**Background**

Schools, colleges and training firms want a robot on every bench, not one at the front of the room. A supplier of teaching kits needs a servo-driven desktop robot arm that students build, program and repair themselves. A typical lesson picks small objects from the table on one side and sets them down on the other.

**Goals**

- Grip and carry objects of up to 80 g and 100 mm wide, approached from above or level.
- Hold that load without a time limit at table height, 150 mm from the axis on which the arm turns, with the hand pointing down.
- Reach 350 mm from shoulder to fingertips with the load, for a few seconds at a time.
- Turn through at least 160 degrees.
- Stand unscrewed, at rest, with the loaded arm stretched out. It must also be possible to screw it to a bench.
- Let students add sensors and attachments of their own.
- Go together and come apart with hand tools. Pressed-in parts may arrive fitted.

**Constraints**

- 300 a year. This is a cheap product, and cost weighs in every choice.
- At most 3 kg. The base stays within 210 x 190 mm of table, plugs and leads not counted.
- The customer's controller board, 84 x 46 mm, goes inside the base. It has five servo outputs, a 6 V, 15 A inlet (90 W) and a USB socket along one long edge. It reads each servo's current, and cuts all drives when a switch on the base is turned off.
- Indoor classroom use, dry, with rough handling.
- The maker is a small equipment firm that mills, turns, welds, prints, and cuts and folds sheet. It has suppliers for castings, mouldings, springs, gears, electronics and coatings.

# The design

**What the shoulder has to lift**

Reaching a point and choosing whether the hand comes from above or level takes three parallel axes: shoulder, elbow and wrist. Turning adds a fourth and gripping a fifth, which uses up the board's five outputs. There is no wrist roll.

I set the upper arm at 123 mm, the forearm at 102 and the hand at 180 from wrist to pad ends, 405 in all. I estimate 210 g for the upper arm with two servos, 125 g for the forearm with one, and 280 g for the hand. Stretched out level, the shoulder bears (0.21 x 0.0615 + 0.125 x 0.19 + 0.28 x 0.30 + 0.08 x 0.39) x 9.81 = 1.49 N m. By the same sum the elbow bears 0.78 N m and the wrist 0.34.

A common 55 g servo gives about 1.1 N m and would stall. A 60 g digital type in the same standard case gives 1.76 N m at 6 V and 2.3 A. It bears about 1.1 A for good, so its lasting torque is 1.76 x 1.1 / 2.3 = 0.84 N m. The wrist stays under that in every pose. So does the elbow, but by only 7% on estimated masses, so the parts are to be weighed before release. The shoulder goes over it.

I could move the elbow and wrist servos to the base and drive the joints by rods. That takes 0.06 x (0.113 + 0.215) x 9.81 = 0.19 N m off the shoulder, 13%, and costs two sets of rods and pins and joints that move each other. I keep each servo at its joint and use one type throughout.

**Turning the arm without hanging it on a servo**

With the arm bolted straight to an upright servo, the output would take an overturning moment of about 1.6 N m. I give the arm its own 10 mm steel shaft instead. The bending stress is 32 x 1640 / (3.14 x 10³) = 17 MPa, a little more at the flats. A bought flange pillow block carries the shaft. Its ring aligns itself, so alone it would let the arm tilt; a bronze bush in the base plate steadies the shaft's foot.

The servo hangs shaft down in a folded steel bridge beside it, and drives through 27 and 39 teeth of module 2. That turns 260 of the servo's 270 degrees into 180 at the arm, and gives 1.76 x 39/27 x 0.9 = 2.3 N m stalled. The gears are laser-cut from 5 mm steel, which is good enough at this speed and needs no gear cutter. A profile shift of 0.5 brings the pinion's tip radius to 28 mm. The tips pass through a slot in the bridge's near leg, whose inner face is 27 from the pinion's axis. The bridge's feet are slotted to set the backlash.

**One joint, used three times**

A link held only by the servo's horn would load the output sideways. Each joint is therefore a fork: one cheek screws to the horn, and the other turns on a 3 x 8 x 4 flanged bearing on the same axis. The servo measures 44.5 mm from floor to horn face. A fork 52 wide inside leaves 7.5 for the bearing, a bracket wall and the axle screw, and 2 mm sheet makes every link 56 wide.

One folded bracket holds the servo at shoulder, elbow and wrist. The bearing stands 1.1 mm inside its cheek, so the bracket's back wall sits 2 mm in from the channel wall, and a flat packer fills the gap at the bolts.

The links are 5052 aluminium, laser-cut and folded; only the shoulder yoke is steel, to stand sideways pushes. Moulded or die-cast links would need a tool for each shape, which 300 a year does not repay. Across the bolt holes the upper arm sees about 12 MPa at full reach, so the load does not set the 2 mm; it is there for screws and knocks. Bearing seats are reamed after folding. Free holes in webs, cheeks and bracket floors, many on the horn's 14 mm circle, take the students' attachments.

**Jaws that close on the middle**

A single moving jaw would push the object aside as it closes. Sliding parallel jaws need guides that jam when dirty. I use two swinging jaws whose toothed roots mesh, cut to a 25-tooth circle of module 1.5; a 17-tooth pinion on the servo drives one of them. Each jaw is two plates 15 mm apart on a brass sleeve, between two folded palms. The pads turn on their screws, so they lie flat on the work at any opening.

The board stops the grip at 1 A. That gives 1.76 / 2.3 x 25/17 x 0.9 / 2 / 0.084 = 6 N a pad. At a friction of 0.2, two pads hold 2.4 N against the object's 0.8 N.

The limit also protects the teeth. The pinion pushes with 0.77 / 0.01275 = 60 N on 1.9 mm of jaw tooth, or 1.5 when the jaw has used up its end play. That is then about 60 / (1.5 x 1.5 x 0.27) = 100 MPa. A full stall would bring it to about 230, past the sheet's yield of some 190 MPa. Students can program the limit away, so the drive jaw's plates must change to a stronger aluminium, such as 7075-T6 with some 460 MPa.

The pinion is turned and hobbed, since it needs a raised hub to pass through the palm. The riser under the grip servo, the posts between the palms and the spacers at the jaws' pivots and tips are printed in PETG; their numbers do not pay for moulds.

**A base heavy enough to stand free**

With the arm out to one side, arm and load weigh 0.7 kg and overhang the edge by 0.10 kg m. The base, about 1.87 kg, holds it down with 1.87 x 0.094 = 0.176 kg m. Nearly half of that comes from the 5 mm steel base plate. Four ears spread the footing to 208 x 188 mm and take M5 bench screws. Within 186 x 163 mm they would leave 0.15 kg m against 0.11, a margin so small that a sudden stop could use it up. A stop may still tip the wider footing, and students program the board, so a speed cap there might not last. The kit's instructions have the base screwed down before the arm runs, unless stop tests at full speed show that it can stand loose.

A folded 1.2 mm steel cover closes the base. The rocker switch sits in its front slope. The board lies at the rear with its sockets open to the back, so leads plug in from outside, clear of the gears. The extension leads from elbow, wrist and gripper run along the far side of the arm with a slack bow at each axis, and all five are tied to the rear slope.

**Building it and opening it**

Bush, joint bearings, clinch nuts, clinch standoffs and threaded inserts arrive fitted. The shaft goes into its bush with wheel and hub attached, which centres the loose pillow block. The block's screws are then tightened through two holes in the wheel. Bridge, cover, yoke, upper arm, forearm and gripper follow. Each horn goes on with its servo driven to a set angle, and at shoulder, elbow and wrist a pin through the cheek into the bracket gives the joint's zero. To open the base, pull the rear plugs and the yaw servo's own plug, and undo four cover screws and the yoke's four nuts. Arm and cover then lift off together, as far as the rocker's lead allows.

**Against the brief**

- Load of 80 g held at 150 mm, hand down: met. The shoulder bears (0.36 x 0.128 + 0.125 x 0.094 + 0.21 x 0.014) x 9.81 = 0.6 N m against 0.84. The board must ease the grip once it has closed, as 1 A is too near the lasting 1.1; at 0.5 A the pads still hold 1.2 N against 0.8.
- Reach of 350 mm: met at 405, for seconds only. The shoulder is then at 85% of its stall torque; how fast it heats is to be tested.
- Objects 100 mm wide: met. At 45 degrees a jaw the pads stand 121 mm apart when square to the work, and 110 at their inner ends while still tilted with the jaws.
- From above or level: met, with 90 degrees of wrist each way.
- Turn of 160 degrees: met at 180.
- Standing free at rest: met by about 1.7 times. Sudden stops are to be tested; until it passes, it must be screwed down to run.
- Attachments, hand tools and bench screws: met, with free holes of 3 and 4 mm, screws for hexagon keys and spanners, and four 5.5 mm holes in the ears.
- Sensors: not met. They can be screwed on, but need a lead to the hand. I ask the buyer which inputs the board has free; the lead's wires, its plugs and its slack at each joint are to be worked out from that.
- Mass: met at 2.5 kg of 3. Footprint: met at 208 x 188 mm of 210 x 190.
- Supply: met. Five stalled servos take 11.5 A of the 15. The board's 84 mm fit the 87 between cover tab and bridge, but the brief doesn't place its holes and sockets, so I need the buyer's drawing. The rocker gives it the signal to cut the drives.
- Rough handling: not met at the fingertips of an upright arm, where a push of about 28 N may bend the shoulder yoke, as estimated below; the rest is to be tested.
- Cost: not costed; prices at 300 a year are to be worked out before release.

Some weak spots stay open. No joint has a brake, so the arm sinks when the drives are cut; whether it can trap a hand is to be worked out, and the shoulder given a spring if it can. There is no separate emergency button; whether the rocker is enough is a question to the buyer, still unanswered. The yaw gears' 0.3 mm of backlash grows to about 3 mm at the fingertips until the bridge is moved in. With the base screwed down, I estimate that 50 N sideways at the elbow would bend a shoulder yoke of the links' aluminium. A classroom will push that hard, so the yoke is folded from 2 mm steel of 355 MPa yield, which bears 50 x 355 / 190 = 93 N and adds about 34 g; that is to be tested. At the fingertips of an upright arm a push has over three times the lever, 405 mm to 123, and may bend even this yoke at 93 x 123 / 405 = 28 N; to bear 50 N there it needs 355 x 50 / 28, or about 630 MPa of yield. The yoke must change to such steel or to thicker sheet, and then pass a push test.

The model that follows has no sensor lead, and still has the drive jaw's plates and the shoulder yoke that must change. I won't release it until all three are put right.

design.py (build123d, millimetres) builds the pieces and their assembly, and ends with product, the parts list, where each made piece names the folder of its shop programs. Its other words: bodies: what moves as one, the first standing still; joins: how the copies of a body hold; joints: a tree, each at 0 in the pose drawn; couples: gears, screws, belts and cables; cables: drawn only; order: each copy with the way it comes from, and how far; show: about six seconds of the product at work; yearly: how many are made in a year; spec: the ratings, loads, sizes and flows of such a product; drives: what moves each axis; tools: tool points with their payload. Part 1 of 2:

FILE: design.py
"""Five-servo desktop robot arm: yaw, shoulder, elbow, wrist and a geared two-jaw gripper."""
import math

from build123d import *


# ---- Sheet and screws
SHEET = 2  # every arm piece, and the folded steel inside the base
BEND_R = 2
BEND = BEND_R + SHEET  # outside radius
M3_CLOSE, M3_CLEAR, M4_CLEAR = 3.2, 3.4, 4.5
CLINCH = {3: (4.2, 6.3, 1.5), 4: (5.4, 7.9, 2)}  # self-clinching nuts: hole, body, height
SPARE_HOLE, SPARE_SMALL = 4, 3  # free holes for attachments
WASHER_T = 0.5

# ---- Standard servo, 60 g. Origin on the output's axis, in the lugs' underside; the long end lies at -x
SERVO_L, SERVO_W, SERVO_UP, SERVO_DOWN = 40.4, 20, 10, 27.5
SERVO_NOSE = 10.1  # axis to the nearer end
SERVO_MID = SERVO_L / 2 - SERVO_NOSE
LUG_L, LUG_T, LUG_HOLE, LUG_PITCH, LUG_ACROSS = 54.5, 2.5, 4.4, 49.5, 10
LUG_NEAR, LUG_FAR = SERVO_MID - LUG_PITCH / 2, SERVO_MID + LUG_PITCH / 2
LUG_HOLES = [(-x, s * LUG_ACROSS / 2) for x in (LUG_NEAR, LUG_FAR) for s in (-1, 1)]
RIB_L, RIB_W = 5, 1.4
SERVO_WINDOW = (41, 20.5)  # cut-out of a standard servo
COLLAR_D, COLLAR_H = 13, 1.6
SPLINE_D, SPLINE_ROOT, SPLINE_TEETH, SPLINE_TOP = 5.9, 5.4, 25, 15.4  # 25T servo spline
CASE_SCREWS = [(-SERVO_MID + i * 18, k * 7.8) for i in (-1, 1) for k in (-1, 1)]
CASE_SCREW_SEAT, FLOOR_BEVEL = 1.4 - SERVO_DOWN, 1.8
LEAD_OUT = (SERVO_NOSE + 5.5, 0, 3.5 - SERVO_DOWN)
HORN_D, HORN_T, HORN_HUB, HORN_H, HORN_PCD = 20, 2.5, 9, 4.5, 14  # 25T disc horn
HORN_FACE = 17
HORN_HOLES = [(HORN_PCD / 2, 0), (0, HORN_PCD / 2), (-HORN_PCD / 2, 0), (0, -HORN_PCD / 2)]
HORN_EYE = 8  # middle hole of the horn pattern
# The digital 270 degree type, sold as 2 N m and 2.6 A at 6.8 V
VOLTS, SUPPLY_AMPS = 6, 15
STALL, STALL_AMPS, SERVO_SPEED = 1.76, 2.3, 330  # at 6 V: N m and A stalled, deg/s without load
STEADY_AMPS = 1.1  # what a servo bears for good
HOLD_AMPS = 1.5  # its self-resetting fuse holds this at 23 C, and the steady current on a warm board; twice as much opens it
STEADY = STALL * STEADY_AMPS / STALL_AMPS

# ---- Base
COVER_W, COVER_D, COVER_H, COVER_T = 160, 138, 44, 1.2
CREASE, SLOPE = 22, 50
SLOPE_L = (COVER_H - CREASE) / math.sin(math.radians(SLOPE))
TOP_HALF = COVER_D / 2 - (COVER_H - CREASE) / math.tan(math.radians(SLOPE))
COVER_GAP, COVER_LIFT = 0.6, 0.4
CORNER_GAP = 0.5  # the corner seams stay this far open so that the walls fold past each other
NOTCH_X, NOTCH_Y, NOTCH_H = 68.5, 57, 5.5  # the cover's corners step over the ears
VENTS, VENT_PITCH, VENT_W, VENT_H, VENT_Z = 13, 6.2, 1.3, 12, 30
WINDOW_W, WINDOW_L, WINDOW_X, WINDOW_Y = 41, 76, 44, 8
SWITCH_X, SWITCH_CUT = 59, (19.2, 13)  # cut-out of a 21 x 15 rocker switch
PORT_LEFT, PORT_TOP = -56.5, 16  # the rear wall steps over the board's sockets, so that the cover lifts off them
USB_W, USB_UP = 14, 3  # there the step runs on through the crease, for a mini-B plug 8.5 thick about a height of 15.7
RELIEF_X, RELIEF_UP, TIE_PITCH = -30, 17, 10  # two holes in the rear slope take a tie for the leads
PLATE_T = 5
PLATE_W, PLATE_D = COVER_W - 2 * (COVER_T + COVER_GAP), COVER_D - 2 * (COVER_T + COVER_GAP)
EAR_X, EAR_Y, EAR_W, EAR_HOLE = 97.5, 87.5, 13, 5.5  # M5 table screws
EAR_RUN_X, EAR_RUN_Y = 24, 25.5  # from the screw back to the ear's root, through the notch in the cover's corner
COVER_SCREW_X, COVER_SCREW_Z = 66, 16
TAB_W, TAB_FOOT, TAB_H, TAB_SCREW, TAB_SLOT = 14, 19.5, 16, 13, 1.5  # slotted feet set the tabs to the cover
TAB_Y = COVER_D / 2 - COVER_T

# ---- Yaw drive
YAW_X = -23
YAW_MODULE, YAW_PINION, YAW_WHEEL = 2, 27, 39  # 260 degrees of the servo turn the arm by 180
YAW_SHIFT = 0.5  # profile shift from pinion to wheel, which keeps the pinion within the bridge
TIMING_D, TIMING_IN = 3, 6.5  # a hole inside each pitch circle; the two face each other at mid travel
YAW_SERVO_X = YAW_X + YAW_MODULE * (YAW_PINION + YAW_WHEEL) / 2
BACKLASH, COATED_BACKLASH = 0.15, 0.3  # off each tooth; powder adds 0.06 to each flank of the jaws
BRIDGE_W, BRIDGE_TOP, BRIDGE_NEAR, BRIDGE_FAR = 30, 56, -29, 45
BRIDGE_FOOT, BRIDGE_SCREW, BRIDGE_SLOT = 16, 10.5, 1.5  # slotted feet set the backlash
LEG_SLOT_W, LEG_SLOT_H = 20, 9  # under the cover the pinion's tips pass through the near leg
BRIDGE_SCREWS = [(s * 8, y) for y in (BRIDGE_NEAR - BRIDGE_SCREW, BRIDGE_FAR + BRIDGE_SCREW) for s in (-1, 1)]
GEAR_TOP = BRIDGE_TOP + LUG_T - HORN_FACE
GEAR_Z = GEAR_TOP - PLATE_T
SHAFT_D, SHAFT_PLAY, SHAFT_FOOT, SHAFT_FLAT, FLAT_L = 10, 0.02, 1, 4.5, 4.5
HUB_D, HUB_H, HUB_HOLE = 32, 9, 35
HUB_BOLTS = [(i * 6, k * 10) for i in (-1, 1) for k in (-1, 1)]
HUB_SCREW = 5  # set screw
BLOCK_PITCH, BLOCK_FOOT, BLOCK_LIFT, GRUB_Z, GRUB_TURN = 45, 5.5, 10, 13.8, 120  # flange pillow block KFL000 on spacers
BLOCK_Z = PLATE_T + BLOCK_LIFT
BLOCK_BOLTS = [(YAW_X + s * BLOCK_PITCH / 2, 0) for s in (-1, 1)]
RING_TOP, DRIVER_HOLE = 16.5, 14  # the block's screws go in through the wheel
SEAT_D, SEAT_Z = 13, BLOCK_Z + RING_TOP  # the shaft's collar stands on the bearing's ring and carries the wheel
BUSH_D, BUSH_OVER = 16, 0.04  # seat H7 of a flanged bronze bush 10 x 16 x 8, which is sold s7

# ---- Links
LINK_W = 56
OUTER, INNER = LINK_W / 2, LINK_W / 2 - SHEET
SHOULDER_OUT, SHOULDER_Z, UPPER_L, FORE_L = 22, 80, 123, 102
YOKE_W, YOKE_Z, YOKE_CROWN, YOKE_SPARE = 25, GEAR_TOP + HUB_H, 11.3, 18.5
YOKE_DROP = SHOULDER_Z - YOKE_Z
SHAFT_L = YOKE_Z + SHEET - SHAFT_FOOT
WRIST_WEB, WRIST_TAIL = 32, 11.5
WALL_HALF, END_HALF, END_IN, END_L, END_R, WEB_Z = 9.5, 10, 15, 11, 2.5, 14
FORE_NOSE_R, FORE_WEB = 11, 19.5
WEB_IN, WEB_CUT, WEB_NECK, WEB_HOLES = 37.5, 4.5, 19, (26.5, 36)
BOLT_X, BOLT_Z = 21, 7  # bracket to channel wall

# ---- Servo bracket. Origin on the joint's axis; the horn faces +y, the servo's long end +x
BRACKET_Z, BRACKET_TOP = 13.5, 11.5
BRACKET_BACK = SHEET - INNER  # a packer fills the gap to the channel wall
LUG_Y = INNER - HORN_FACE
BACK_FROM, BACK_TO, LUG_TAB_W = -10.5, 30.7, 8.5
FRONT_TO, FRONT_TOP, SLIT = 28.5, 10.5, 2
BRACKET_EYES = [(0, -1), (BOLT_X, -1), (BOLT_X / 2, -11)]
IDLER_D, IDLER_W, IDLER_FLANGE, IDLER_FLANGE_T = 8, 4, 9.5, 0.9
IDLER_SEAT = 7.99  # N7 seat of a flanged bearing F693ZZ
AXLE_D, AXLE_L = 4.2, 3  # a self-clinching M3 standoff in the bracket seats the bearing's inner ring and takes its screw
INDEX_D = 3  # a pin through a free hole of the cheek finds this hole in the bracket and sets the joint's zero

# ---- Gripper. Origin on the wrist's axis; x to the tips, +y the side of the posts
GRIP_MODULE, JAW_TEETH, GRIP_PINION = 1.5, 25, 17
PIVOT_X, PIVOT_Y = 82.5, GRIP_MODULE * JAW_TEETH / 2
GRIP_SERVO_X = 55
GRIP_SERVO_Y = PIVOT_Y - math.sqrt((GRIP_MODULE * (JAW_TEETH + GRIP_PINION) / 2) ** 2 - (PIVOT_X - GRIP_SERVO_X) ** 2)
JAW_GAP, THRUST_T, END_PLAY = 15, 1.6, 0.4  # the play is a side, before coating
WAVE_D, WAVE_T, WAVE_FREE, WAVE_GAP = 8, 0.15, 1.1, 0.7  # a thin spring washer presses under each leg of a pad
JAW_OUT = JAW_GAP / 2 + SHEET
PALM_IN = JAW_OUT + THRUST_T + END_PLAY
PALM_OUT = PALM_IN + SHEET
PAD_IN = JAW_OUT + WAVE_GAP
SLEEVE_D, SLEEVE_PLAY, SLEEVE_BORE = 6, 0.05, 4.2
PIVOT_SPACER_D, TIP_SPACER_D, POST_AF = 11, 7.5, 8
INSERT_D, INSERT_L = 4, 5
STANDOFF_AF = 5
STANDOFFS = [(97.5, 31), (128, 38.5), (158.5, 30)]
PAD_X, PAD_Y, PAD_L, PAD_SHOULDER, PAD_END, PAD_END_W, PAD_HOLES = 166.5, 15, 27.5, 9.5, 19.5, 10, 17
PAD_SWING = (-78, 134)  # until the pad meets a screw head of its jaw
JAW_FINGER = [(115.5, 33, 9), (148.5, 32), (160.5, 19.5), (160.5, 9.5, 3), (172.5, 9.5, 3), (172.5, 23), (153.5, 43.3)]
DRIVE_JAW = [(93, 8), (98, 7.5), (98, 9.5), (100, 9.5), *JAW_FINGER, (103.5, 44.3, 1), (102.5, 39.5, 2), (97.5, 39.5, 3), (88.5, 42.5), (75.5, 35.5), (75.5, 30)]
IDLE_JAW = [(93, 9), (98.5, 8), (99.5, 6), (100.5, 6.5), *JAW_FINGER, (97, 44.7), (73.5, 35.5), (73.5, 28)]
SECTOR_TEETH = 13
PALM_BACK, PALM_FLANGE, PALM_FLANGE_END = WRIST_WEB + SHEET, 35, 1
PALM_EDGE = [(93, 26.5, 9), (81, 28, 3), (77, 31.5, 3), (68.5, 30.5, 2), (68.5, 34.5, 1), (70.5, 36, 1), (70.5, 39.5, 1), (67.5, 42.5), (41.5, 42.5), (39.5, 40.5), (39.5, PALM_FLANGE)]
PALM_WINDOW_X, PALM_WINDOW_L, PALM_WINDOW_R = 80.5, 12.5, 11
PALM_BOLT_Z, PALM_BOLT_IN, PALM_BOLT_OUT = 5.5, 18, 31.5
RISER_L, RISER_W, RISER_H, RISER_SEAT, RISER_WALL = 58, 25, 16, 13.6, 1.5
GRIP_LUG_Z = PALM_OUT + RISER_SEAT + LUG_T
PINION_FACE, PINION_HUB_H = 3.8, 3.2

# ---- Controller board, which the buyer of the kit supplies
BOARD_L, BOARD_W, BOARD_T, BOARD_R = 84, 46, 1.6, 2
BOARD_X, BOARD_Y, BOARD_LIFT = -15.5, 43.5, 3
BOARD_HOLES = [(x, y) for x in (-38, 13) for y in (-19, -1)]
PIN_PITCH, HEADER_PITCH = 2.54, 8.8
HEADERS = [(-22 + HEADER_PITCH * k, 19) for k in range(5)]  # angled, along the rear edge
HEADER_REACH = 4  # from the row of holes to the plug's seat
INLET, INLET_PITCH, INLET_LUGS = (-34, 11.5), 5, [(-5.5, 10), (5.5, 10)]  # XT30PW socket
SWITCH_HEADER, XH_PITCH, XH_FLOOR = (-38, -10), 2.5, 1.5  # JST XH, two ways
NANO_X = 31
PLUG_L, PLUG_W, PLUG_T, HEADER_H = 14, 7.8, 2.6, 2.5
WIRE_D, EXTENSION_D = 1.3, 2.2  # a core of a servo's lead; a round extension lead, 3 x 0.2 mm2, 3 A
CLIP_SCREW = (-40, -45)  # a P-clip keeps the rocker's lead on the floor, away from the gears
CLIP_D, CLIP_W, CLIP_T, CLIP_REACH, CLIP_END = 3, 10, 1.2, 9.5, 14.5

YAW, SHOULDER, ELBOW, WRIST = 4, 42.5, 116.5, 24
YAW_SWEEP, GRIP_OPEN = 180, 45
BASE = Location()
YOKE = Pos(YAW_X, 0, 0) * Rot(0, 0, YAW)
SHOULDER_AXIS = YOKE * Pos(-SHOULDER_OUT, 0, SHOULDER_Z)
UPPER = SHOULDER_AXIS * Rot(0, -SHOULDER, 0)
FORE = UPPER * Pos(UPPER_L, 0, 0) * Rot(0, -ELBOW, 0)
WRIST_AXIS = FORE * Pos(FORE_L, 0, 0) * Rot(0, -WRIST, 0)
HAND = WRIST_AXIS * Rot(180, 0, 0)
FRONT_SLOPE = Pos(0, -COVER_D / 2, CREASE) * Rot(SLOPE, 0, 0)
REAR_SLOPE = Rot(0, 0, 180) * FRONT_SLOPE
X, Y, Z = Vector(1, 0, 0), Vector(0, 1, 0), Vector(0, 0, 1)
ON_FLOOR, HANGING = (Align.CENTER, Align.CENTER, Align.MIN), (Align.CENTER, Align.CENTER, Align.MAX)


# ======== Sketch helpers
def polar(r, angle):
    return r * math.cos(math.radians(angle)), r * math.sin(math.radians(angle))


def outline(*corners):
    """A polygon; a third number rounds that corner."""
    if sum(a[0] * b[1] - b[0] * a[1] for a, b in zip(corners, corners[1:] + corners[:1])) < 0:
        corners = corners[::-1]
    with BuildSketch() as shape:
        Polygon(*[c[:2] for c in corners], align=None)
        for x, y, r in (c for c in corners if len(c) == 3):
            fillet(shape.vertices().sort_by_distance((x, y, 0))[0], r)
    return shape.sketch


def both_sides(half):
    """Corners on the +y side, followed by their mirror images."""
    return [*half, *[(x, -y, *r) for x, y, *r in reversed(half)]]


def holes(d, *centres):
    with BuildSketch() as shape:
        with Locations(*centres):
            Circle(d / 2)
    return shape.sketch


def horn_pattern(at=(0, 0), turn=0, d=M3_CLEAR, eye=HORN_EYE):
    with BuildSketch() as shape:
        with Locations(at):
            Circle(eye / 2)
            with PolarLocations(HORN_PCD / 2, 4, turn):
                Circle(d / 2)
    return shape.sketch


def servo_window():
    """Room for a servo's gear case and lug ribs, about its output."""
    with BuildSketch() as shape:
        with Locations((-SERVO_MID, 0)):
            Rectangle(*SERVO_WINDOW)
            Rectangle(SERVO_L + 2 * RIB_L + 1, SHEET)
    return shape.sketch


def gear(module, count, first=0, teeth=None, backlash=BACKLASH, shift=0):
    """Root circle and 20 degree involute teeth, from the angle first onward."""
    pitch, middle = module * count / 2, module * (count / 2 + shift)
    base, root, tip = pitch * math.cos(math.radians(20)), middle - 1.25 * module, middle + module
    thick = module * (math.pi / 2 + 2 * shift * math.tan(math.radians(20))) - backlash

    def involute(r):
        return math.sqrt((r / base) ** 2 - 1) - math.acos(base / r)

    def flank(r):
        return math.degrees(thick / (2 * pitch) + involute(pitch) - involute(r))

    low = max(base, root)
    with BuildSketch() as tooth:
        with BuildLine():
            for s in (-1, 1):
                Line(polar(root - module, s * flank(low)), polar(low, s * flank(low)))
                ThreePointArc(*[polar(r, s * flank(r)) for r in (low, middle if low < middle - module / 2 else (low + tip) / 2, tip)])
            ThreePointArc(polar(tip, -flank(tip)), (tip, 0), polar(tip, flank(tip)))
            Line(polar(root - module, -flank(low)), polar(root - module, flank(low)))
        make_face()
    face = tooth.face() if tooth.face().normal_at().Z > 0 else -tooth.face()
    with BuildSketch() as shape:
        Circle(root)
        add([face.rotate(Axis.Z, first + k * 360 / count) for k in range(teeth or count)])
    return shape.sketch


def bend(start, end, first, last, t=SHEET, r=BEND_R):
    """A bend in sheet about the line from start to end, between two outward normals."""
    run, turn = Vector(end) - Vector(start), first.get_angle(last)
    with BuildPart() as piece:
        with BuildSketch(Plane(start, x_dir=first, z_dir=first.cross(last))):
            Circle(r + t)
            Circle(r, mode=Mode.SUBTRACT)
            Polygon((0, 0), (3 * (r + t), 0), polar(3 * (r + t), turn), align=None, mode=Mode.INTERSECT)
        extrude(amount=run.length, dir=run.normalized())
    return piece.part


def wall(y):
    """The x-z plane at y; its sketches extrude toward -y."""
    return Plane.XZ.offset(-y)


# ======== Base
def make_base_plate():
    with BuildPart() as plate:
        with BuildSketch():
            Rectangle(PLATE_W, PLATE_D)
            for i, k in ((1, 1), (1, -1), (-1, 1), (-1, -1)):
                with Locations((i * EAR_X, k * EAR_Y)):
                    SlotCenterPoint((-i * EAR_RUN_X / 2, -k * EAR_RUN_Y / 2), (0, 0), EAR_W)
            for i, k in ((1, 1), (1, -1), (-1, 1), (-1, -1)):
                add(holes(EAR_HOLE, (i * EAR_X, k * EAR_Y)), mode=Mode.SUBTRACT)
            add(holes(BUSH_D, (YAW_X, 0)), mode=Mode.SUBTRACT)
            for size, centres in PLATE_TAPS.items():
                add(holes(size, *centres), mode=Mode.SUBTRACT)
        extrude(amount=PLATE_T)
    return plate.part


PLATE_TAPS = {
    3: [(BOARD_X + x, BOARD_Y + y) for x, y in BOARD_HOLES],
    4: [(i * COVER_SCREW_X, k * (TAB_Y - TAB_SCREW)) for k in (-1, 1) for i in (-1, 1)] + [(YAW_SERVO_X + x, y) for x, y in BRIDGE_SCREWS] + [CLIP_SCREW],
    6: BLOCK_BOLTS}


def make_cover():
    t, r = COVER_T, 2 * COVER_T
    hw, hd, fold_z = COVER_W / 2, COVER_D / 2, COVER_H - r
    upper, lower = r * math.tan(math.radians(SLOPE / 2)), r * math.tan(math.radians(45 - SLOPE / 2))
    top_x, top_y, slope_end, inset = hw - r, TOP_HALF - upper, SLOPE_L - upper, t + CORNER_GAP
    slope_out = Plane(FRONT_SLOPE).z_dir
    knee_z = CREASE - inset * math.tan(math.radians(45 - SLOPE / 2))
    shoulder_y = hd - inset - (fold_z - t - knee_z) / math.tan(math.radians(SLOPE))
    with BuildPart() as half:  # the front and the right wall
        add(bend((t - top_x, -top_y, fold_z), (top_x - t, -top_y, fold_z), Z, slope_out, t, t))
        with BuildSketch(Plane(FRONT_SLOPE)):
            add(outline((-hw, lower), (hw, lower), (hw, slope_end - t), (top_x, slope_end - t), (top_x - t, slope_end), (t - top_x, slope_end), (-top_x, slope_end - t), (-hw, slope_end - t)))
        extrude(amount=-t)
        add(bend((-hw, r - hd, CREASE - lower), (hw, r - hd, CREASE - lower), slope_out, -Y, t, t))
        with BuildSketch(wall(t - hd)):
            edge = [(NOTCH_X, COVER_LIFT), (NOTCH_X, NOTCH_H), (hw, NOTCH_H), (hw, CREASE - lower)]
            add(outline(*edge, *[(-x, z) for x, z in reversed(edge)]))
            add(holes(M4_CLEAR, (-COVER_SCREW_X, COVER_SCREW_Z), (COVER_SCREW_X, COVER_SCREW_Z)), mode=Mode.SUBTRACT)
        extrude(amount=t)
        add(bend((top_x, t - top_y, fold_z), (top_x, top_y - t, fold_z), Z, X, t, t))
        with BuildSketch(Plane.YZ.offset(hw - t)):
            edge = [(NOTCH_Y, COVER_LIFT), (NOTCH_Y, NOTCH_H), (hd - inset, NOTCH_H), (hd - inset, knee_z), (shoulder_y, fold_z - t), (top_y, fold_z - t), (top_y - t, fold_z)]
            add(outline(*edge, *[(-y, z) for y, z in reversed(edge)]))
            with Locations((0, VENT_Z)), GridLocations(VENT_PITCH, 0, VENTS, 1):
                Rectangle(VENT_W, VENT_H, mode=Mode.SUBTRACT)
        extrude(amount=t)
    with BuildPart() as cover:
        with BuildSketch(Plane.XY.offset(COVER_H)):
            Rectangle(2 * top_x, 2 * top_y)
            with GridLocations(2 * top_x, 2 * top_y, 2, 2):
                Circle(t, mode=Mode.SUBTRACT)  # corner reliefs
            add(holes(HUB_HOLE, (YAW_X, 0)), mode=Mode.SUBTRACT)
            with Locations((WINDOW_X, WINDOW_Y)):
                Rectangle(WINDOW_W, WINDOW_L, mode=Mode.SUBTRACT)
        extrude(amount=-t)
        add([half.part, half.part.rotate(Axis.Z, 180)])
        with BuildSketch(Plane(SWITCH)):
            Rectangle(*SWITCH_CUT)
        with BuildSketch(Plane(RELIEF)):
            add(holes(M3_CLEAR, (0, -TIE_PITCH / 2), (0, TIE_PITCH / 2)))
        extrude(amount=-t, mode=Mode.SUBTRACT)
        left, right = (BOARD_X + NANO_X + s * USB_W / 2 for s in (-1, 1))
        with BuildSketch(wall(hd)):
            add(outline((PORT_LEFT, 0), (PORT_LEFT, PORT_TOP, 2), (left, PORT_TOP, 2), (left, CREASE), (right, CREASE), (right, 0)))
        extrude(amount=r, mode=Mode.SUBTRACT)
        with BuildSketch(Plane(REAR_SLOPE)):
            add(outline((-left, 0), (-left, USB_UP, 1), (-right, USB_UP, 1), (-right, 0)))
        extrude(amount=-r, mode=Mode.SUBTRACT)
    return cover.part


SWITCH = FRONT_SLOPE * Pos(SWITCH_X, SLOPE_L / 2 - 1, 0) * Rot(0, 0, -90)
RELIEF = REAR_SLOPE * Pos(-RELIEF_X, RELIEF_UP, 0)


def make_cover_tab():
    """Origin at the heel; the foot points to +y."""
    with BuildPart() as tab:
        with BuildSketch():
            add(outline((-TAB_W / 2, BEND), (TAB_W / 2, BEND), (TAB_W / 2, TAB_FOOT, 2), (-TAB_W / 2, TAB_FOOT, 2)))
            with Locations((0, TAB_SCREW)):
                SlotCenterToCenter(TAB_SLOT, M4_CLEAR, rotation=90, mode=Mode.SUBTRACT)
        with BuildSketch(wall(SHEET)):
            add(outline((-TAB_W / 2, BEND), (TAB_W / 2, BEND), (TAB_W / 2, TAB_H, 2), (-TAB_W / 2, TAB_H, 2)))
            add(holes(CLINCH[4][0], (0, COVER_SCREW_Z - PLATE_T)), mode=Mode.SUBTRACT)
        extrude(amount=SHEET)
        add(bend((-TAB_W / 2, BEND, BEND), (TAB_W / 2, BEND, BEND), -Z, -Y))
    return tab.part


def make_servo_bridge():
    """Origin on the base plate, under the yaw servo's output."""
    high, half = BRIDGE_TOP - PLATE_T, BRIDGE_W / 2
    with BuildPart() as bridge:
        with BuildSketch(Plane.XY.offset(high - SHEET)):
            add(outline((-half, BRIDGE_NEAR + BEND), (half, BRIDGE_NEAR + BEND), (half, BRIDGE_FAR - BEND), (-half, BRIDGE_FAR - BEND)))
            add(servo_window(), rotation=-90, mode=Mode.SUBTRACT)
            add(holes(M3_CLEAR, *[(y, -x) for x, y in LUG_HOLES]), mode=Mode.SUBTRACT)
        extrude(amount=SHEET)
        for y, s in ((BRIDGE_NEAR, -1), (BRIDGE_FAR, 1)):
            add(bend((-half, y - s * BEND, high - BEND), (half, y - s * BEND, high - BEND), Z, Y * s))
            with Locations((0, y - s * SHEET / 2, high / 2)):
                Box(BRIDGE_W, SHEET, high - 2 * BEND)
            add(bend((-half, y + s * BEND_R, BEND), (half, y + s * BEND_R, BEND), -Z, Y * -s))
            with BuildSketch():
                add(outline((-half, y + s * BEND_R), (half, y + s * BEND_R), (half, y + s * BRIDGE_FOOT, 2), (-half, y + s * BRIDGE_FOOT, 2)))
                with Locations(*BRIDGE_SCREWS):
                    SlotCenterToCenter(BRIDGE_SLOT, M4_CLEAR, mode=Mode.SUBTRACT)
            extrude(amount=SHEET)
        with BuildSketch(wall(BRIDGE_NEAR + SHEET)), Locations((0, GEAR_TOP + 1 - PLATE_T)):
            RectangleRounded(LEG_SLOT_W, LEG_SLOT_H, 1, align=(Align.CENTER, Align.MAX))
        extrude(amount=SHEET, mode=Mode.SUBTRACT)
    return bridge.part


def make_yaw_pinion():
    with BuildPart() as pinion:
        with BuildSketch():
            add(gear(YAW_MODULE, YAW_PINION, 180, shift=-YAW_SHIFT))
            add([horn_pattern(), holes(TIMING_D, (TIMING_IN - YAW_MODULE * (YAW_PINION / 2 - YAW_SHIFT), 0))], mode=Mode.SUBTRACT)
        extrude(amount=PLATE_T)
    return pinion.part


def make_yaw_wheel():
    with BuildPart() as wheel:
        with BuildSketch():
            add(gear(YAW_MODULE, YAW_WHEEL, 180 / YAW_WHEEL, shift=YAW_SHIFT))
            Circle(SHAFT_D / 2, mode=Mode.SUBTRACT)
            add([holes(M3_CLEAR, *HUB_BOLTS), holes(TIMING_D, (YAW_MODULE * (YAW_WHEEL / 2 + YAW_SHIFT) - TIMING_IN, 0))], mode=Mode.SUBTRACT)
            with GridLocations(BLOCK_PITCH, 0, 2, 1):
                Circle(DRIVER_HOLE / 2, mode=Mode.SUBTRACT)
        extrude(amount=PLATE_T)
    return wheel.part


SHAFT_FLATS = [BLOCK_Z + GRUB_Z - SHAFT_FOOT, GEAR_TOP + HUB_H / 2 - SHAFT_FOOT]


def make_yaw_shaft():
    with BuildPart() as shaft:
        Cylinder((SHAFT_D - SHAFT_PLAY) / 2, SHAFT_L, align=ON_FLOOR)
        chamfer(shaft.edges().filter_by(GeomType.CIRCLE), 0.5)
        with Locations((0, 0, SEAT_Z - SHAFT_FOOT)):
            Cylinder(SEAT_D / 2, GEAR_Z - SEAT_Z, align=ON_FLOOR)
        with Locations(*[(0, SHAFT_FLAT + 1, z) for z in SHAFT_FLATS]):
            Box(SHAFT_D, 2, FLAT_L, mode=Mode.SUBTRACT)
    return shaft.part


def make_yaw_hub():
    with BuildPart() as hub:
        Cylinder(HUB_D / 2, HUB_H, align=ON_FLOOR)
        Hole(SHAFT_D / 2)
        chamfer(hub.edges().filter_by(GeomType.CIRCLE), 0.4)
        with Locations(*HUB_BOLTS):
            Hole(1.5)  # tapped M3: the wheel's screws stand on as studs for the yoke
        with BuildSketch(wall(HUB_D / 2)):
            add(holes(HUB_SCREW, (0, HUB_H / 2)))
        extrude(amount=HUB_D / 2, mode=Mode.SUBTRACT)
    return hub.part


INLET_PINS, XH_PINS = [(s * INLET_PITCH / 2, 0) for s in (-1, 1)], [(0, s * XH_PITCH / 2) for s in (-1, 1)]


def make_controller_board():
    with BuildPart() as board:
        with BuildSketch():
            RectangleRounded(BOARD_L, BOARD_W, BOARD_R)
            add(holes(M3_CLOSE, *BOARD_HOLES), mode=Mode.SUBTRACT)
            add(holes(1, *[(x + k * PIN_PITCH, y) for x, y in HEADERS for k in (-1, 0, 1)]), mode=Mode.SUBTRACT)
            with Locations(INLET):
                add([holes(1.9, *INLET_PINS), holes(1, *INLET_LUGS)], mode=Mode.SUBTRACT)
            with Locations(SWITCH_HEADER):
                add(holes(1, *XH_PINS), mode=Mode.SUBTRACT)
        extrude(amount=BOARD_T)
    return board.part


# ======== Arm
def make_shoulder_yoke():
    """Origin on the shoulder's axis; the cheeks lean 45 degrees."""
    half, root = YOKE_W / 2, BEND - YOKE_DROP
    left, right, lean = SHOULDER_OUT - half, SHOULDER_OUT + half, half * math.sqrt(2)
    with BuildPart() as yoke:
        with BuildSketch(wall(OUTER), wall(-INNER)):
            add(outline((left, root), (right, root), (right, lean - right, 10), (lean - YOKE_CROWN, YOKE_CROWN, 3), (0, YOKE_CROWN), polar(half, 225), (-lean - root, root)))
            Circle(half)
            with Locations((0, YOKE_CROWN + half)):
                Rectangle(YOKE_W, YOKE_W, mode=Mode.SUBTRACT)
            add([horn_pattern(turn=45, eye=IDLER_SEAT), holes(SPARE_SMALL, polar(YOKE_SPARE, -45))], mode=Mode.SUBTRACT)
        extrude(amount=SHEET)
        for s in (-1, 1):
            add(bend((left, s * (OUTER - BEND), root), (right, s * (OUTER - BEND), root), -Z, Y * s))
        with BuildSketch(Plane((SHOULDER_OUT, 0, -YOKE_DROP), x_dir=X, z_dir=Z)):
            Rectangle(YOKE_W, LINK_W - 2 * BEND)
            add([holes(SHAFT_D + 0.3, (0, 0)), holes(M3_CLEAR, *HUB_BOLTS)], mode=Mode.SUBTRACT)
        extrude(amount=SHEET)
    return yoke.part


def make_servo_bracket():
    floor, fold = -BRACKET_Z, BEND - BRACKET_Z
    back, lugs, front = BRACKET_BACK + BEND, LUG_Y - BEND, INNER - BEND
    left, right = BACK_FROM - LUG_TAB_W, BACK_TO + LUG_TAB_W
    with BuildPart() as bracket:
        with BuildSketch(Plane.XY.offset(floor)):
            add(outline((left, back, 2), (right, back, 2), (right, lugs), (BACK_TO, lugs), (BACK_TO, lugs - SLIT), (FRONT_TO, lugs - SLIT), (FRONT_TO, front), (END_IN, front),
                        (END_IN, LUG_Y + 1), (BACK_FROM + SLIT, LUG_Y + 1, 2), (BACK_FROM + SLIT, lugs - SLIT), (BACK_FROM, lugs - SLIT), (BACK_FROM, lugs), (left, lugs)))
            add([horn_pattern(at, d=SPARE_SMALL) for at in BRACKET_EYES], mode=Mode.SUBTRACT)
            add(holes(SPARE_HOLE, *[(x, y) for x in (LUG_NEAR, LUG_FAR) for y in (-3, -13)]), mode=Mode.SUBTRACT)
        add(bend((BACK_FROM, back, fold), (BACK_TO, back, fold), -Z, -Y))
        with BuildSketch(wall(BRACKET_BACK + SHEET)):  # carries the idler's axle
            add(outline((BACK_FROM, fold), (BACK_TO, fold), (BACK_TO, BRACKET_TOP, 4), (BACK_FROM, BRACKET_TOP, 4)))
            add([holes(AXLE_D, (0, 0)), holes(INDEX_D, (0, HORN_PCD / 2))], mode=Mode.SUBTRACT)
        for x in (left, BACK_TO):
            add(bend((x, lugs, fold), (x + LUG_TAB_W, lugs, fold), -Z, Y))
            with BuildSketch(wall(LUG_Y)):
                add(outline((x, fold), (x + LUG_TAB_W, fold), (x + LUG_TAB_W, SERVO_W / 2, 2.5), (x, SERVO_W / 2, 2.5)))
                add(holes(M3_CLEAR, *[(-a, b) for a, b in LUG_HOLES]), mode=Mode.SUBTRACT)
        add(bend((END_IN, front, fold), (FRONT_TO, front, fold), -Z, Y))
        with BuildSketch(wall(INNER)):
            add(outline((END_IN, fold), (FRONT_TO, fold), (FRONT_TO, FRONT_TOP, 3), (END_IN, FRONT_TOP, 3)))
        extrude(amount=SHEET)
        with BuildSketch(wall(INNER)):
            add(holes(M3_CLEAR, (BOLT_X, -BOLT_Z), (BOLT_X, BOLT_Z)))
        extrude(amount=2 * INNER, mode=Mode.SUBTRACT)
    return bracket.part


def make_packer():
    with BuildPart() as packer:
        with BuildSketch():
            RectangleRounded(2 * (BOLT_X - END_IN), 2 * FRONT_TOP, 3)
            add(holes(M3_CLEAR, (0, -BOLT_Z), (0, BOLT_Z)), mode=Mode.SUBTRACT)
        extrude(amount=SHEET)
    return packer.part


def bracket_end(axis, way):
    """The end of a channel wall that holds a bracket: its bolts, a spare hole, and two driver holes in line with the servo's lugs."""
    corners = [(axis + way * (END_IN + END_L + 2), WALL_HALF), (axis + way * (END_IN + END_L), END_HALF), (axis + way * END_IN, END_HALF, END_R)]
    bolts = [(axis + way * BOLT_X, z) for z in (-BOLT_Z, 0, BOLT_Z)]
    return corners, bolts + [(axis + way * LUG_FAR, s * LUG_ACROSS / 2) for s in (-1, 1)]


def channel(side, start, end):
    """Two walls of that outline, joined by a pierced web that is cut back to clear the brackets."""
    flat, fold = OUTER - BEND, BEND - WEB_Z
    with BuildPart() as link:
        with BuildSketch(wall(OUTER), wall(-INNER)):
            add(side)
            add(outline((start, fold), (end, fold), (end, -WALL_HALF), (start, -WALL_HALF)))
        with BuildSketch(Plane.XY.offset(-WEB_Z)):
            add(outline(*both_sides([(start + WEB_CUT, WEB_NECK), (start, flat - 2), (start, flat), (end, flat), (end, flat - 2), (end - WEB_CUT, WEB_NECK)])))
            add(horn_pattern(((start + end) / 2, 0), d=SPARE_SMALL), mode=Mode.SUBTRACT)
            with Locations(((start + end) / 2, 0)), GridLocations(*WEB_HOLES, 2, 2):
                Circle(SPARE_HOLE / 2, mode=Mode.SUBTRACT)
        extrude(amount=SHEET)
        for s in (-1, 1):
            add(bend((start, s * flat, fold), (end, s * flat, fold), -Z, Y * s))
    return link.part


def make_upper_arm():
    (low, low_holes), (high, high_holes) = bracket_end(0, 1), bracket_end(UPPER_L, -1)
    with BuildPart() as arm:
        with BuildSketch(mode=Mode.PRIVATE) as side:
            add(outline(*both_sides(low[::-1] + high)))
            add(holes(M3_CLEAR, *low_holes, *high_holes), mode=Mode.SUBTRACT)
        add(channel(side.sketch, WEB_IN, UPPER_L - WEB_IN))
    return arm.part


def make_forearm():
    end, end_holes = bracket_end(FORE_L, -1)
    with BuildPart() as arm:
        with BuildSketch(mode=Mode.PRIVATE) as side:
            add(outline(*both_sides([(0, WALL_HALF), *end])))
            Circle(FORE_NOSE_R)
            add([horn_pattern(eye=IDLER_SEAT), holes(M3_CLEAR, *end_holes, *[(-LUG_NEAR, s * LUG_ACROSS / 2) for s in (-1, 1)])], mode=Mode.SUBTRACT)
        add(channel(side.sketch, FORE_WEB, FORE_L - WEB_IN + 2))
    return arm.part


INNER_BOLTS = [(i * PALM_BOLT_IN, k * PALM_BOLT_Z) for k in (1, -1) for i in (-1, 1)]
OUTER_BOLTS = [(i * PALM_BOLT_OUT, PALM_BOLT_Z) for i in (-1, 1)]


def make_wrist_yoke():
    half, root = YOKE_W / 2, WRIST_WEB - BEND
    with BuildPart() as yoke:
        with BuildSketch(wall(OUTER), wall(-INNER)):
            Circle(half)
            Rectangle(2 * WRIST_TAIL, YOKE_W, mode=Mode.INTERSECT)
            Rectangle(root, YOKE_W, align=(Align.MIN, Align.CENTER))
            add([horn_pattern(eye=IDLER_SEAT), holes(SPARE_SMALL, (YOKE_SPARE, 0))], mode=Mode.SUBTRACT)
        with BuildSketch(Plane.YZ.offset(WRIST_WEB - SHEET)):
            Rectangle(LINK_W - 2 * BEND, YOKE_W)
            add([horn_pattern(d=SPARE_SMALL), holes(M3_CLEAR, *INNER_BOLTS)], mode=Mode.SUBTRACT)
        extrude(amount=SHEET)
        for s in (-1, 1):
            add(bend((root, s * (OUTER - BEND), -half), (root, s * (OUTER - BEND), half), X, Y * s))
    return yoke.part


# ======== Gripper
def make_wrist_plate():
    with BuildPart() as plate:
        with BuildSketch():
            RectangleRounded(2 * PALM_FLANGE + 1, YOKE_W, 1)
            add(holes(M3_CLEAR, *INNER_BOLTS, *OUTER_BOLTS), mode=Mode.SUBTRACT)
        extrude(amount=SHEET)
    return plate.part


GRIP_LUGS = [(GRIP_SERVO_X + y, GRIP_SERVO_Y - x) for x, y in LUG_HOLES]  # two with clinch nuts under the palm, then the two over the posts


def palm(s, openings, clinched, bolts=()):
    """A palm above (s = 1) or below (-1) the jaws, its flange turned toward the other."""
    root, fold = PALM_BACK + BEND, s * (PALM_OUT - BEND)
    with BuildPart() as piece:
        with BuildSketch(Plane.XY.offset(s * (PALM_IN + SHEET / 2) - SHEET / 2)):
            add(outline(*both_sides([*PALM_EDGE, (root, PALM_FLANGE)])))
            with BuildSketch(mode=Mode.PRIVATE) as window:  # to see and grease the jaws' teeth
                with Locations((PALM_WINDOW_X, 0)):
                    Rectangle(PALM_WINDOW_L, 2 * PALM_WINDOW_R)
                add(holes(2 * PALM_WINDOW_R, (PIVOT_X, -PIVOT_Y), (PIVOT_X, PIVOT_Y)), mode=Mode.SUBTRACT)
            add([window.sketch, holes(SLEEVE_BORE, (PIVOT_X, -PIVOT_Y), (PIVOT_X, PIVOT_Y)), holes(M3_CLEAR, *GRIP_LUGS[2:]), *openings], mode=Mode.SUBTRACT)
        with BuildSketch(Plane.YZ.offset(PALM_BACK)):
            add(outline((-PALM_FLANGE, fold), (PALM_FLANGE, fold), (PALM_FLANGE, s * PALM_FLANGE_END, 1), (-PALM_FLANGE, s * PALM_FLANGE_END, 1)))
            add([holes(CLINCH[3][0], *clinched), *[holes(M3_CLEAR, at) for at in bolts]], mode=Mode.SUBTRACT)
        extrude(amount=SHEET)
        add(bend((root, -PALM_FLANGE, fold), (root, PALM_FLANGE, fold), Z * s, -X))
    return piece.part


def make_upper_palm():
    return palm(1, [holes(HORN_D + 2, (GRIP_SERVO_X, GRIP_SERVO_Y)), holes(CLINCH[3][0], *GRIP_LUGS[:2])], INNER_BOLTS[:2], OUTER_BOLTS)


def make_lower_palm():
    return palm(-1, [], INNER_BOLTS[2:])


def jaw_plate(corners, first_tooth):
    """A cranked finger with a toothed root; the teeth run from the line of the pivots round its back."""
    pitch = 360 / JAW_TEETH
    with BuildPart() as plate:
        with BuildSketch():
            add(outline(*corners))
            with Locations((PIVOT_X, PIVOT_Y)):
                add(gear(GRIP_MODULE, JAW_TEETH, -90 + (first_tooth - SECTOR_TEETH + 1) * pitch, SECTOR_TEETH, COATED_BACKLASH))
                Circle(SLEEVE_D / 2, mode=Mode.SUBTRACT)
            add([holes(M3_CLEAR, *STANDOFFS), holes(M3_CLOSE, (PAD_X, PAD_Y))], mode=Mode.SUBTRACT)
        extrude(amount=SHEET)
    return plate.part


def make_drive_jaw_plate():
    return jaw_plate(DRIVE_JAW, 2.5)


def make_idle_jaw_plate():
    return jaw_plate(IDLE_JAW, 3)


def make_jaw_pad():
    """Origin in the middle of the gripping face."""
    half, flat = PAD_L / 2, PAD_IN - BEND_R
    with BuildPart() as pad:
        with BuildSketch(wall(SHEET)):
            Rectangle(PAD_L, 2 * flat)
            add(holes(SPARE_SMALL, (-PAD_HOLES / 2, 0), (PAD_HOLES / 2, 0)), mode=Mode.SUBTRACT)
        with BuildSketch(Plane.XY.offset(PAD_IN), Plane.XY.offset(-PAD_IN - SHEET)):
            edge = [(half, BEND), (half, PAD_SHOULDER), (PAD_END_W / 2, PAD_END, 3)]
            add(outline(*edge, *[(-x, *rest) for x, *rest in reversed(edge)]))
            add(holes(M3_CLOSE, (0, PAD_Y)), mode=Mode.SUBTRACT)
        extrude(amount=SHEET)
        for s in (-1, 1):
            add(bend((-half, BEND, s * flat), (half, BEND, s * flat), -Y, Z * s))
    return pad.part


def make_grip_pinion():
    with BuildPart() as pinion:
        extrude(gear(GRIP_MODULE, GRIP_PINION), PINION_FACE, Z)
        Cylinder(HORN_D / 2, PINION_FACE + PINION_HUB_H, align=ON_FLOOR)
        extrude(horn_pattern(), PINION_FACE + PINION_HUB_H, Z, mode=Mode.SUBTRACT)
    return pinion.part


def make_servo_riser():
    """Origin on the palm, on the servo's output; the lugs lie sunk in its top."""
    with BuildPart() as riser:
        with Locations((-SERVO_MID, 0)):
            Box(RISER_L, RISER_W, RISER_H, align=ON_FLOOR)
        fillet(riser.edges().filter_by(Axis.Z), 1.5)
        with Locations((-SERVO_MID, 0, RISER_SEAT)):
            Box(RISER_L - 2 * RISER_WALL, RISER_W - 2 * RISER_WALL - 1, LUG_T, align=ON_FLOOR, mode=Mode.SUBTRACT)
        with BuildSketch():
            add([servo_window(), holes(HORN_D + 1, (0, 0)), holes(M3_CLEAR, *LUG_HOLES)])
        extrude(amount=RISER_H, mode=Mode.SUBTRACT)
    return riser.part


def tube(outside, bore, length):
    with BuildPart() as piece:
        Cylinder(outside / 2, length, align=ON_FLOOR)
        Hole(bore / 2)
    return piece.part


def make_pivot_spacer():
    return tube(PIVOT_SPACER_D, SLEEVE_D + 0.4, JAW_GAP)


def make_tip_spacer():
    return tube(TIP_SPACER_D, M3_CLEAR, JAW_GAP)


def make_pivot_sleeve():
    with BuildPart() as sleeve:
        add(tube(SLEEVE_D - SLEEVE_PLAY, SLEEVE_BORE, 2 * PALM_IN))
        chamfer(sleeve.edges().filter_by(GeomType.CIRCLE).sort_by(SortBy.RADIUS)[-2:], 0.2)
    return sleeve.part


def make_palm_post():
    with BuildPart() as post:
        with BuildSketch():
            RegularPolygon(POST_AF / 2, 6, major_radius=False, rotation=30)
            Circle(INSERT_D / 2, mode=Mode.SUBTRACT)  # a heat-set insert goes into each end
        extrude(amount=2 * PALM_IN)
    return post.part


# ======== Bought parts, to their catalogue sizes
def spline(play=0):
    return outline(*[polar((SPLINE_ROOT if k % 2 else SPLINE_D) / 2 + play, k * 180 / SPLINE_TEETH) for k in range(2 * SPLINE_TEETH)])


def make_servo_case():
    with BuildPart() as case:
        with Locations((-SERVO_MID, 0, -SERVO_DOWN)):
            Box(SERVO_L, SERVO_W, SERVO_UP + SERVO_DOWN, align=ON_FLOOR)
        chamfer(case.edges().group_by(Axis.Z)[0], FLOOR_BEVEL)
        with BuildSketch(), Locations((-SERVO_MID, 0)):
            RectangleRounded(SERVO_L, SERVO_W, 1)
        extrude(amount=SERVO_DOWN, both=True, mode=Mode.INTERSECT)
        with BuildSketch(Plane.XY.offset(-1), Plane.XY.offset(7.5 - SERVO_DOWN)):  # seams of gear case and floor
            with Locations((-SERVO_MID, 0)):
                Rectangle(SERVO_L + 1, SERVO_W + 1)
                RectangleRounded(SERVO_L - 0.5, SERVO_W - 0.5, 1, mode=Mode.SUBTRACT)
        extrude(amount=0.25, mode=Mode.SUBTRACT)
        with BuildSketch():
            with Locations((-SERVO_MID, 0)):
                RectangleRounded(LUG_L, SERVO_W - 1, 1.5)
            add(holes(LUG_HOLE, *LUG_HOLES), mode=Mode.SUBTRACT)
        extrude(amount=LUG_T)
        with BuildSketch(Plane.XZ):
            with Locations((-SERVO_MID, LUG_T)):
                Trapezoid(SERVO_L + 2 * RIB_L, 2, 22, align=(Align.CENTER, Align.MIN))
        extrude(amount=RIB_W / 2, both=True)
        with BuildSketch(Plane.XY.offset(SERVO_UP)):  # raised cover of the gear train
            Circle(SERVO_W / 2 - 0.5)
            with Locations((-SERVO_MID - 3, 0)):
                RectangleRounded(23, SERVO_W - 3, 2)
        extrude(amount=COLLAR_H / 2)
        with Locations((0, 0, SERVO_UP)):
            Cylinder(COLLAR_D / 2, COLLAR_H, align=ON_FLOOR)
        with Locations((0, 0, SERVO_UP + COLLAR_H)):
            Hole(SPLINE_D / 2 + 0.05, 4)
        with Locations((SERVO_NOSE, 0, LEAD_OUT[2])):  # the lead's grommet
            Box(2 * (LEAD_OUT[0] - SERVO_NOSE), 6.5, 3.2)
        with Locations(*[(x, y, CASE_SCREW_SEAT) for x, y in CASE_SCREWS]):
            Cylinder(2.4, 2, align=HANGING, mode=Mode.SUBTRACT)
            Cylinder(1, 8, align=ON_FLOOR, mode=Mode.SUBTRACT)
        with Locations((-SERVO_MID, 0, -SERVO_DOWN)):
            Cylinder(1.2, 0.8, mode=Mode.SUBTRACT)
    return case.part


def make_servo_output():
    with BuildPart() as output:
        with Locations((0, 0, SERVO_UP + COLLAR_H)):
            Cylinder(SPLINE_D / 2, 4, align=HANGING)
        extrude(Plane.XY.offset(SPLINE_TOP) * spline(), SPLINE_TOP - SERVO_UP - COLLAR_H, -Z)
        with Locations((0, 0, SPLINE_TOP)):
            Hole(1.5, 6)
    return output.part


def make_servo_case_screw():
    with BuildPart() as screw:
        Cylinder(1.9, 1.4, align=ON_FLOOR)
        fillet(screw.edges().group_by(Axis.Z)[-1], 0.7)
        Cylinder(1, 7.5, align=HANGING)
        with Locations((0, 0, 1.4)), PolarLocations(0, 2, 0, 180):
            Box(2.2, 0.5, 1.6, mode=Mode.SUBTRACT)
    return screw.part


def make_horn():
    """In the servo's coordinates."""
    with BuildPart() as horn:
        with Locations((0, 0, HORN_FACE)):
            Cylinder(HORN_D / 2, HORN_T, align=HANGING)
            Cylinder(HORN_HUB / 2, HORN_H, align=HANGING)
        with Locations(*HORN_HOLES):
            Hole(1.5)
        Hole(1.6)
        extrude(Plane.XY.offset(SPLINE_TOP) * spline(0.01), HORN_H, -Z, mode=Mode.SUBTRACT)
    return horn.part


def make_idler_outer_ring():
    """Flanged bearing F693ZZ, 3 x 8 x 4, flange on z = 0."""
    with BuildPart() as ring:
        Cylinder(IDLER_D / 2, IDLER_W, align=ON_FLOOR)
        Cylinder(IDLER_FLANGE / 2, IDLER_FLANGE_T, align=ON_FLOOR)
        Hole(2.35)
        with Locations((0, 0, 0), (0, 0, IDLER_W)):
            Cylinder(3.45, 0.6, mode=Mode.SUBTRACT)  # sunk shields
    return ring.part

def make_pillow_block_housing():
    """KFL000, its bolts along x."""
    with BuildPart() as housing:
        with BuildSketch():
            Circle(18)
            with GridLocations(BLOCK_PITCH, 0, 2, 1):
                Circle(7.5)
            tangent = math.degrees(math.acos((18 - 7.5) / (BLOCK_PITCH / 2)))
            (ax, ay), (bx, by) = polar(18, tangent), polar(7.5, tangent)
            add(outline(*both_sides([(BLOCK_PITCH / 2 + bx, by), (ax, ay), (-ax, ay), (-BLOCK_PITCH / 2 - bx, by)])))
            with GridLocations(BLOCK_PITCH, 0, 2, 1):
                Circle(3.5, mode=Mode.SUBTRACT)
        extrude(amount=BLOCK_FOOT)
        Cylinder(16, 11.5, align=ON_FLOOR)
        Hole(8.55)
    return housing.part


def make_pillow_block_ring():
    with BuildPart() as ring:
        with Locations((0, 0, 1.5)):
            Cylinder(8.5, RING_TOP - 1.5, align=ON_FLOOR)
        Hole(SHAFT_D / 2)
        with BuildSketch(Plane.XZ, Plane.XZ.rotated((0, 0, GRUB_TURN))):
            add(holes(4, (0, GRUB_Z)))
        extrude(amount=-9, mode=Mode.SUBTRACT)
    return ring.part


def make_insert():
    with BuildPart() as insert:
        Cylinder(INSERT_D / 2, INSERT_L, align=HANGING)
        Hole(1.5)
    return insert.part


def make_wave_washer():
    """One wave, drawn at its fitted height."""
    half, rise = WAVE_D / 2, WAVE_GAP - WAVE_T
    with BuildPart() as washer:
        with BuildSketch(Plane.XZ):
            with BuildLine():
                for z in (0, WAVE_T):
                    ThreePointArc((-half, z), (0, rise + z), (half, z))
                for x in (-half, half):
                    Line((x, 0), (x, WAVE_T))
            make_face()
        extrude(amount=WAVE_D, both=True)
        Cylinder(half, 2 * WAVE_FREE, mode=Mode.INTERSECT)
        Hole(M3_CLOSE / 2)
    return washer.part


def make_bush():
    with BuildPart() as bush:
        Cylinder((BUSH_D + BUSH_OVER) / 2, PLATE_T, align=HANGING)
        Cylinder(11, 3, align=ON_FLOOR)
        Hole(SHAFT_D / 2 + 0.01)
        chamfer(bush.edges().group_by(Axis.Z)[0], 0.4)
    return bush.part


def button_screw(d, length):
    """ISO 7380."""
    head, high, key = {3: (5.7, 1.65, 2), 4: (7.6, 2.2, 2.5), 6: (10.5, 3.3, 4)}[d]
    with BuildPart() as screw:
        with BuildSketch(Plane.XZ):
            with BuildLine():
                Polyline((0.22 * head, high), (0, high), (0, -length), (0.38 * d, -length), (d / 2, 0.12 * d - length), (d / 2, 0), (head / 2, 0), (head / 2, 0.15 * high))
                RadiusArc((head / 2, 0.15 * high), (0.22 * head, high), -0.55 * head)
            make_face()
        revolve(axis=Axis.Z)
        with BuildSketch(Plane.XY.offset(high)):
            RegularPolygon(key / 2, 6, major_radius=False)
        extrude(amount=-0.65 * high, mode=Mode.SUBTRACT)
    return screw.part


def make_hexagon_bolt():
    """ISO 4017, M3 x 10."""
    with BuildPart() as bolt:
        Cylinder(1.5, 10, align=HANGING)
        chamfer(bolt.edges().group_by(Axis.Z)[0], 0.36)
        with BuildSketch():
            RegularPolygon(5.5 / 2, 6, major_radius=False)
        extrude(amount=2)
    return bolt.part


def clinch_nut(d):
    """The body stands on z = 0, the shank goes into the sheet."""
    shank, body, high = CLINCH[d]
    with BuildPart() as nut:
        Cylinder(body / 2, high, align=ON_FLOOR)
        Cylinder(shank / 2, 0.9, align=HANGING)
        Hole(d / 2)
    return nut.part


def set_screw(d, length):
    """ISO 4026."""
    with BuildPart() as screw:
        Cylinder(d / 2, length, align=HANGING)
        chamfer(screw.edges().group_by(Axis.Z)[0], 0.12 * d)
        with BuildSketch():
            RegularPolygon(d / 4, 6, major_radius=False)
        extrude(amount=-0.4 * length, mode=Mode.SUBTRACT)
    return screw.part


def hexagon(d, flats, high, collar=0):
    """A nut or standoff; collar: the nylon insert of a lock nut."""
    with BuildPart() as nut:
        Cylinder(0.58 * flats, high, align=ON_FLOOR)
        chamfer(nut.edges().filter_by(GeomType.CIRCLE), 0.075 * flats)
        with BuildSketch():
            RegularPolygon(flats / 2, 6, major_radius=False)
        extrude(amount=high, mode=Mode.INTERSECT)
        if collar:
            with Locations((0, 0, high)):
                Cone(0.47 * flats, 0.4 * flats, collar, align=ON_FLOOR)
        Hole(d / 2)
    return nut.part


SWITCH_TABS, SWITCH_DEPTH, SWITCH_TAB_L = (0, 7), 12.5, 7.5
ROCKER_R, ROCKER_W, ROCKER_PLAY = 7.6, 9.6, 0.15


def make_switch_housing():
    long, wide = SWITCH_CUT
    with BuildPart() as housing:
        Box(21, 15, 2, align=ON_FLOOR)
        chamfer(housing.faces().sort_by(Axis.Z)[-1].edges(), 0.5)
        Box(long - 0.3, wide - 0.3, SWITCH_DEPTH, align=HANGING)
        with BuildSketch(Plane.XZ):  # snap wedges
            end = long / 2 - 0.2
            Polygon((end, -0.8), (end, -8), (end + 0.75, -2.9), align=None)
            mirror(about=Plane.YZ)
        extrude(amount=2.8, both=True)
        with Locations((0, 0, -4.6)):
            Box(2 * (ROCKER_R + ROCKER_PLAY), ROCKER_W + 2 * ROCKER_PLAY, 10, align=ON_FLOOR, mode=Mode.SUBTRACT)
        with Locations(Location((0, 0, 1), (90, 0, 0))):
            Cylinder(0.65, wide - 0.8, mode=Mode.SUBTRACT)
        with Locations(*[(x, 0, -SWITCH_DEPTH) for x in SWITCH_TABS]):
            Box(0.8, 4.8, SWITCH_TAB_L, align=HANGING)
    return housing.part


def make_switch_rocker():
    """Origin on its pivot."""
    with BuildPart() as rocker:
        with BuildSketch(Plane.XZ):
            Circle(ROCKER_R)
            with Locations((0, -2)):
                Rectangle(2 * ROCKER_R + 1, ROCKER_R, align=(Align.CENTER, Align.MIN), mode=Mode.INTERSECT)
            with Locations((0, 20)):  # the hollow for the finger
                Circle(17.4, mode=Mode.SUBTRACT)
        extrude(amount=ROCKER_W / 2, both=True)
        Cylinder(0.6, SWITCH_CUT[1] - 0.9, rotation=(90, 0, 0))
    return rocker.part


def make_socket():
    """XT30PW, angled, keyed by two bevels; origin on the board between its pins, the mouth toward +y."""
    back, mouth, high = 4.1, 13.1, 5.2
    with BuildPart() as socket:
        with Locations((0, (back + mouth) / 2)):
            Box(9.9, mouth - back, high, align=ON_FLOOR)
        with BuildSketch(wall(mouth)):
            add(outline((-4.3, 0.6), (3.3, 0.6), (4.3, 1.6), (4.3, 3.6), (3.3, 4.6), (-4.3, 4.6)))
            add(holes(2, *[(x, high / 2) for x, _ in INLET_PINS]), mode=Mode.SUBTRACT)
        extrude(amount=7, mode=Mode.SUBTRACT)
        with Locations(*[(x, 0, high / 2) for x, _ in INLET_PINS]):
            Box(1.8, 2 * back, 1.8, align=(Align.CENTER, Align.MIN, Align.MIN))
        with Locations(*[(x, 0, high / 2 + 1.8) for x, _ in INLET_PINS]):
            Cylinder(0.9, 7, align=HANGING)
        with Locations(*[(x, y, 0) for x, y in INLET_LUGS]):
            Box(1.3, 2, 2, align=ON_FLOOR)
            Cylinder(0.45, 2.5, align=HANGING)
    return socket.part


def make_switch_header():
    """JST B2B-XH-A on the board; its two slots key the plug."""
    with BuildPart() as header:
        with Locations((0.5, 0)):
            Box(5.8, 7.4, 7, align=ON_FLOOR)
        with Locations((0.5, 0, XH_FLOOR)):
            Box(4.3, 5.9, 7, align=ON_FLOOR, mode=Mode.SUBTRACT)
        with Locations(*[(-2, y, 3) for _, y in XH_PINS]):
            Box(2, 1, 7, align=ON_FLOOR, mode=Mode.SUBTRACT)
        with Locations(*[(x, y, 6) for x, y in XH_PINS]):
            Box(0.64, 0.64, 9, align=HANGING)
    return header.part


def make_switch_plug():
    """JST XHP-2, its mouth on z = 0."""
    with BuildPart() as plug:
        with Locations((0.5, 0)):
            Box(4.1, 5.7, 7.5, align=ON_FLOOR)
        with Locations(*[(-1.6, y, 2) for _, y in XH_PINS]):
            Box(1.2, 0.8, 5.5, align=ON_FLOOR)
        with Locations(*XH_PINS):
            Box(0.6, 0.6, 5, align=ON_FLOOR, mode=Mode.SUBTRACT)  # sprung contacts, closer than the 0.64 pins
    return plug.part


def make_lead_clip():
    """Nylon P-clip, drawn shut; origin under its screw, the lead runs along y."""
    with BuildPart() as clip:
        with BuildSketch(Plane.XZ):
            with Locations((-CLIP_REACH, 0)):
                Rectangle(CLIP_END, 2 * CLIP_T, align=(Align.MIN, Align.MIN))
            with Locations((-CLIP_REACH, CLIP_T + CLIP_D / 2)):
                Circle(CLIP_T + CLIP_D / 2)
                Circle(CLIP_D / 2, mode=Mode.SUBTRACT)
        extrude(amount=CLIP_W / 2, both=True)
        fillet(clip.edges().filter_by(Axis.Z).group_by(Axis.X)[-1], 0.4 * CLIP_W)
        Hole(2.2)
    return clip.part


PINS = [(0, k * PIN_PITCH) for k in (-1, 0, 1)]


def make_servo_plug():
    """Three-way servo plug, 2.54 pitch: its mouth on z = 0, the wires at the top, one side chamfered as a key."""
    with BuildPart() as plug:
        Box(PLUG_T, PLUG_W, PLUG_L, align=ON_FLOOR)
        chamfer(plug.edges().filter_by(Axis.Z).group_by(Axis.X)[0], 0.5)
        with Locations(*PINS):
            Box(0.6, 0.6, 6.5, align=ON_FLOOR, mode=Mode.SUBTRACT)  # sprung contacts, closer than the 0.64 pins
        with Locations((PLUG_T / 2, 0, 0)):
            Box(0.4, PLUG_W, 9.5, align=ON_FLOOR, mode=Mode.SUBTRACT)  # the nose is a step thinner than the grip
        with Locations(*[(PLUG_T / 2, y, 6) for _, y in PINS]):
            Box(1, 1.7, 3, mode=Mode.SUBTRACT)  # windows of the contacts' latches
    return plug.part


def make_pin_header(tail=0):
    """Three pins at 2.54; the plug seats on z = 0."""
    with BuildPart() as header:
        Box(PIN_PITCH, 3 * PIN_PITCH, HEADER_H, align=HANGING)
        with Locations(*[(x, y, 6) for x, y in PINS]):
            Box(0.64, 0.64, 6 + HEADER_H + tail, align=HANGING)
    return header.part


def make_servo_header():
    """The pins turn down into the board, which lies toward -x."""
    with BuildPart() as header:
        add(make_pin_header(HEADER_REACH - HEADER_H + 0.32))
        with Locations(*[(0, y, -HEADER_REACH) for _, y in PINS]):
            Box(PIN_PITCH / 2 + 3, 0.64, 0.64, align=(Align.MAX, Align.CENTER, Align.CENTER))
    return header.part


def cable_tie(wide, high):
    """A 2.5 mm tie drawn shut round a room of that size; the bundle runs along x."""
    with BuildPart() as tie:
        with BuildSketch(Plane.YZ):
            RectangleRounded(wide + 2, high + 2, 2)
            RectangleRounded(wide, high, 1, mode=Mode.SUBTRACT)
        extrude(amount=1.25, both=True)
        with Locations((0, wide / 2 - 1, high / 2 + 1.8)):
            Box(4.4, 4.4, 3.4)
    return tie.part


# ======== Places
def facing(point, way, x_dir=None):
    """A place whose z points that way."""
    return Location(Plane(point, x_dir=x_dir or (Y if abs(Vector(way).X) > 0.9 else X), z_dir=way))


def heading(point, way, up):
    """A place whose x points that way, with z as near to up as it can be."""
    x = Vector(way).normalized()
    return Location(Plane(point, x_dir=x, z_dir=Vector(up) - x * x.dot(Vector(up))))
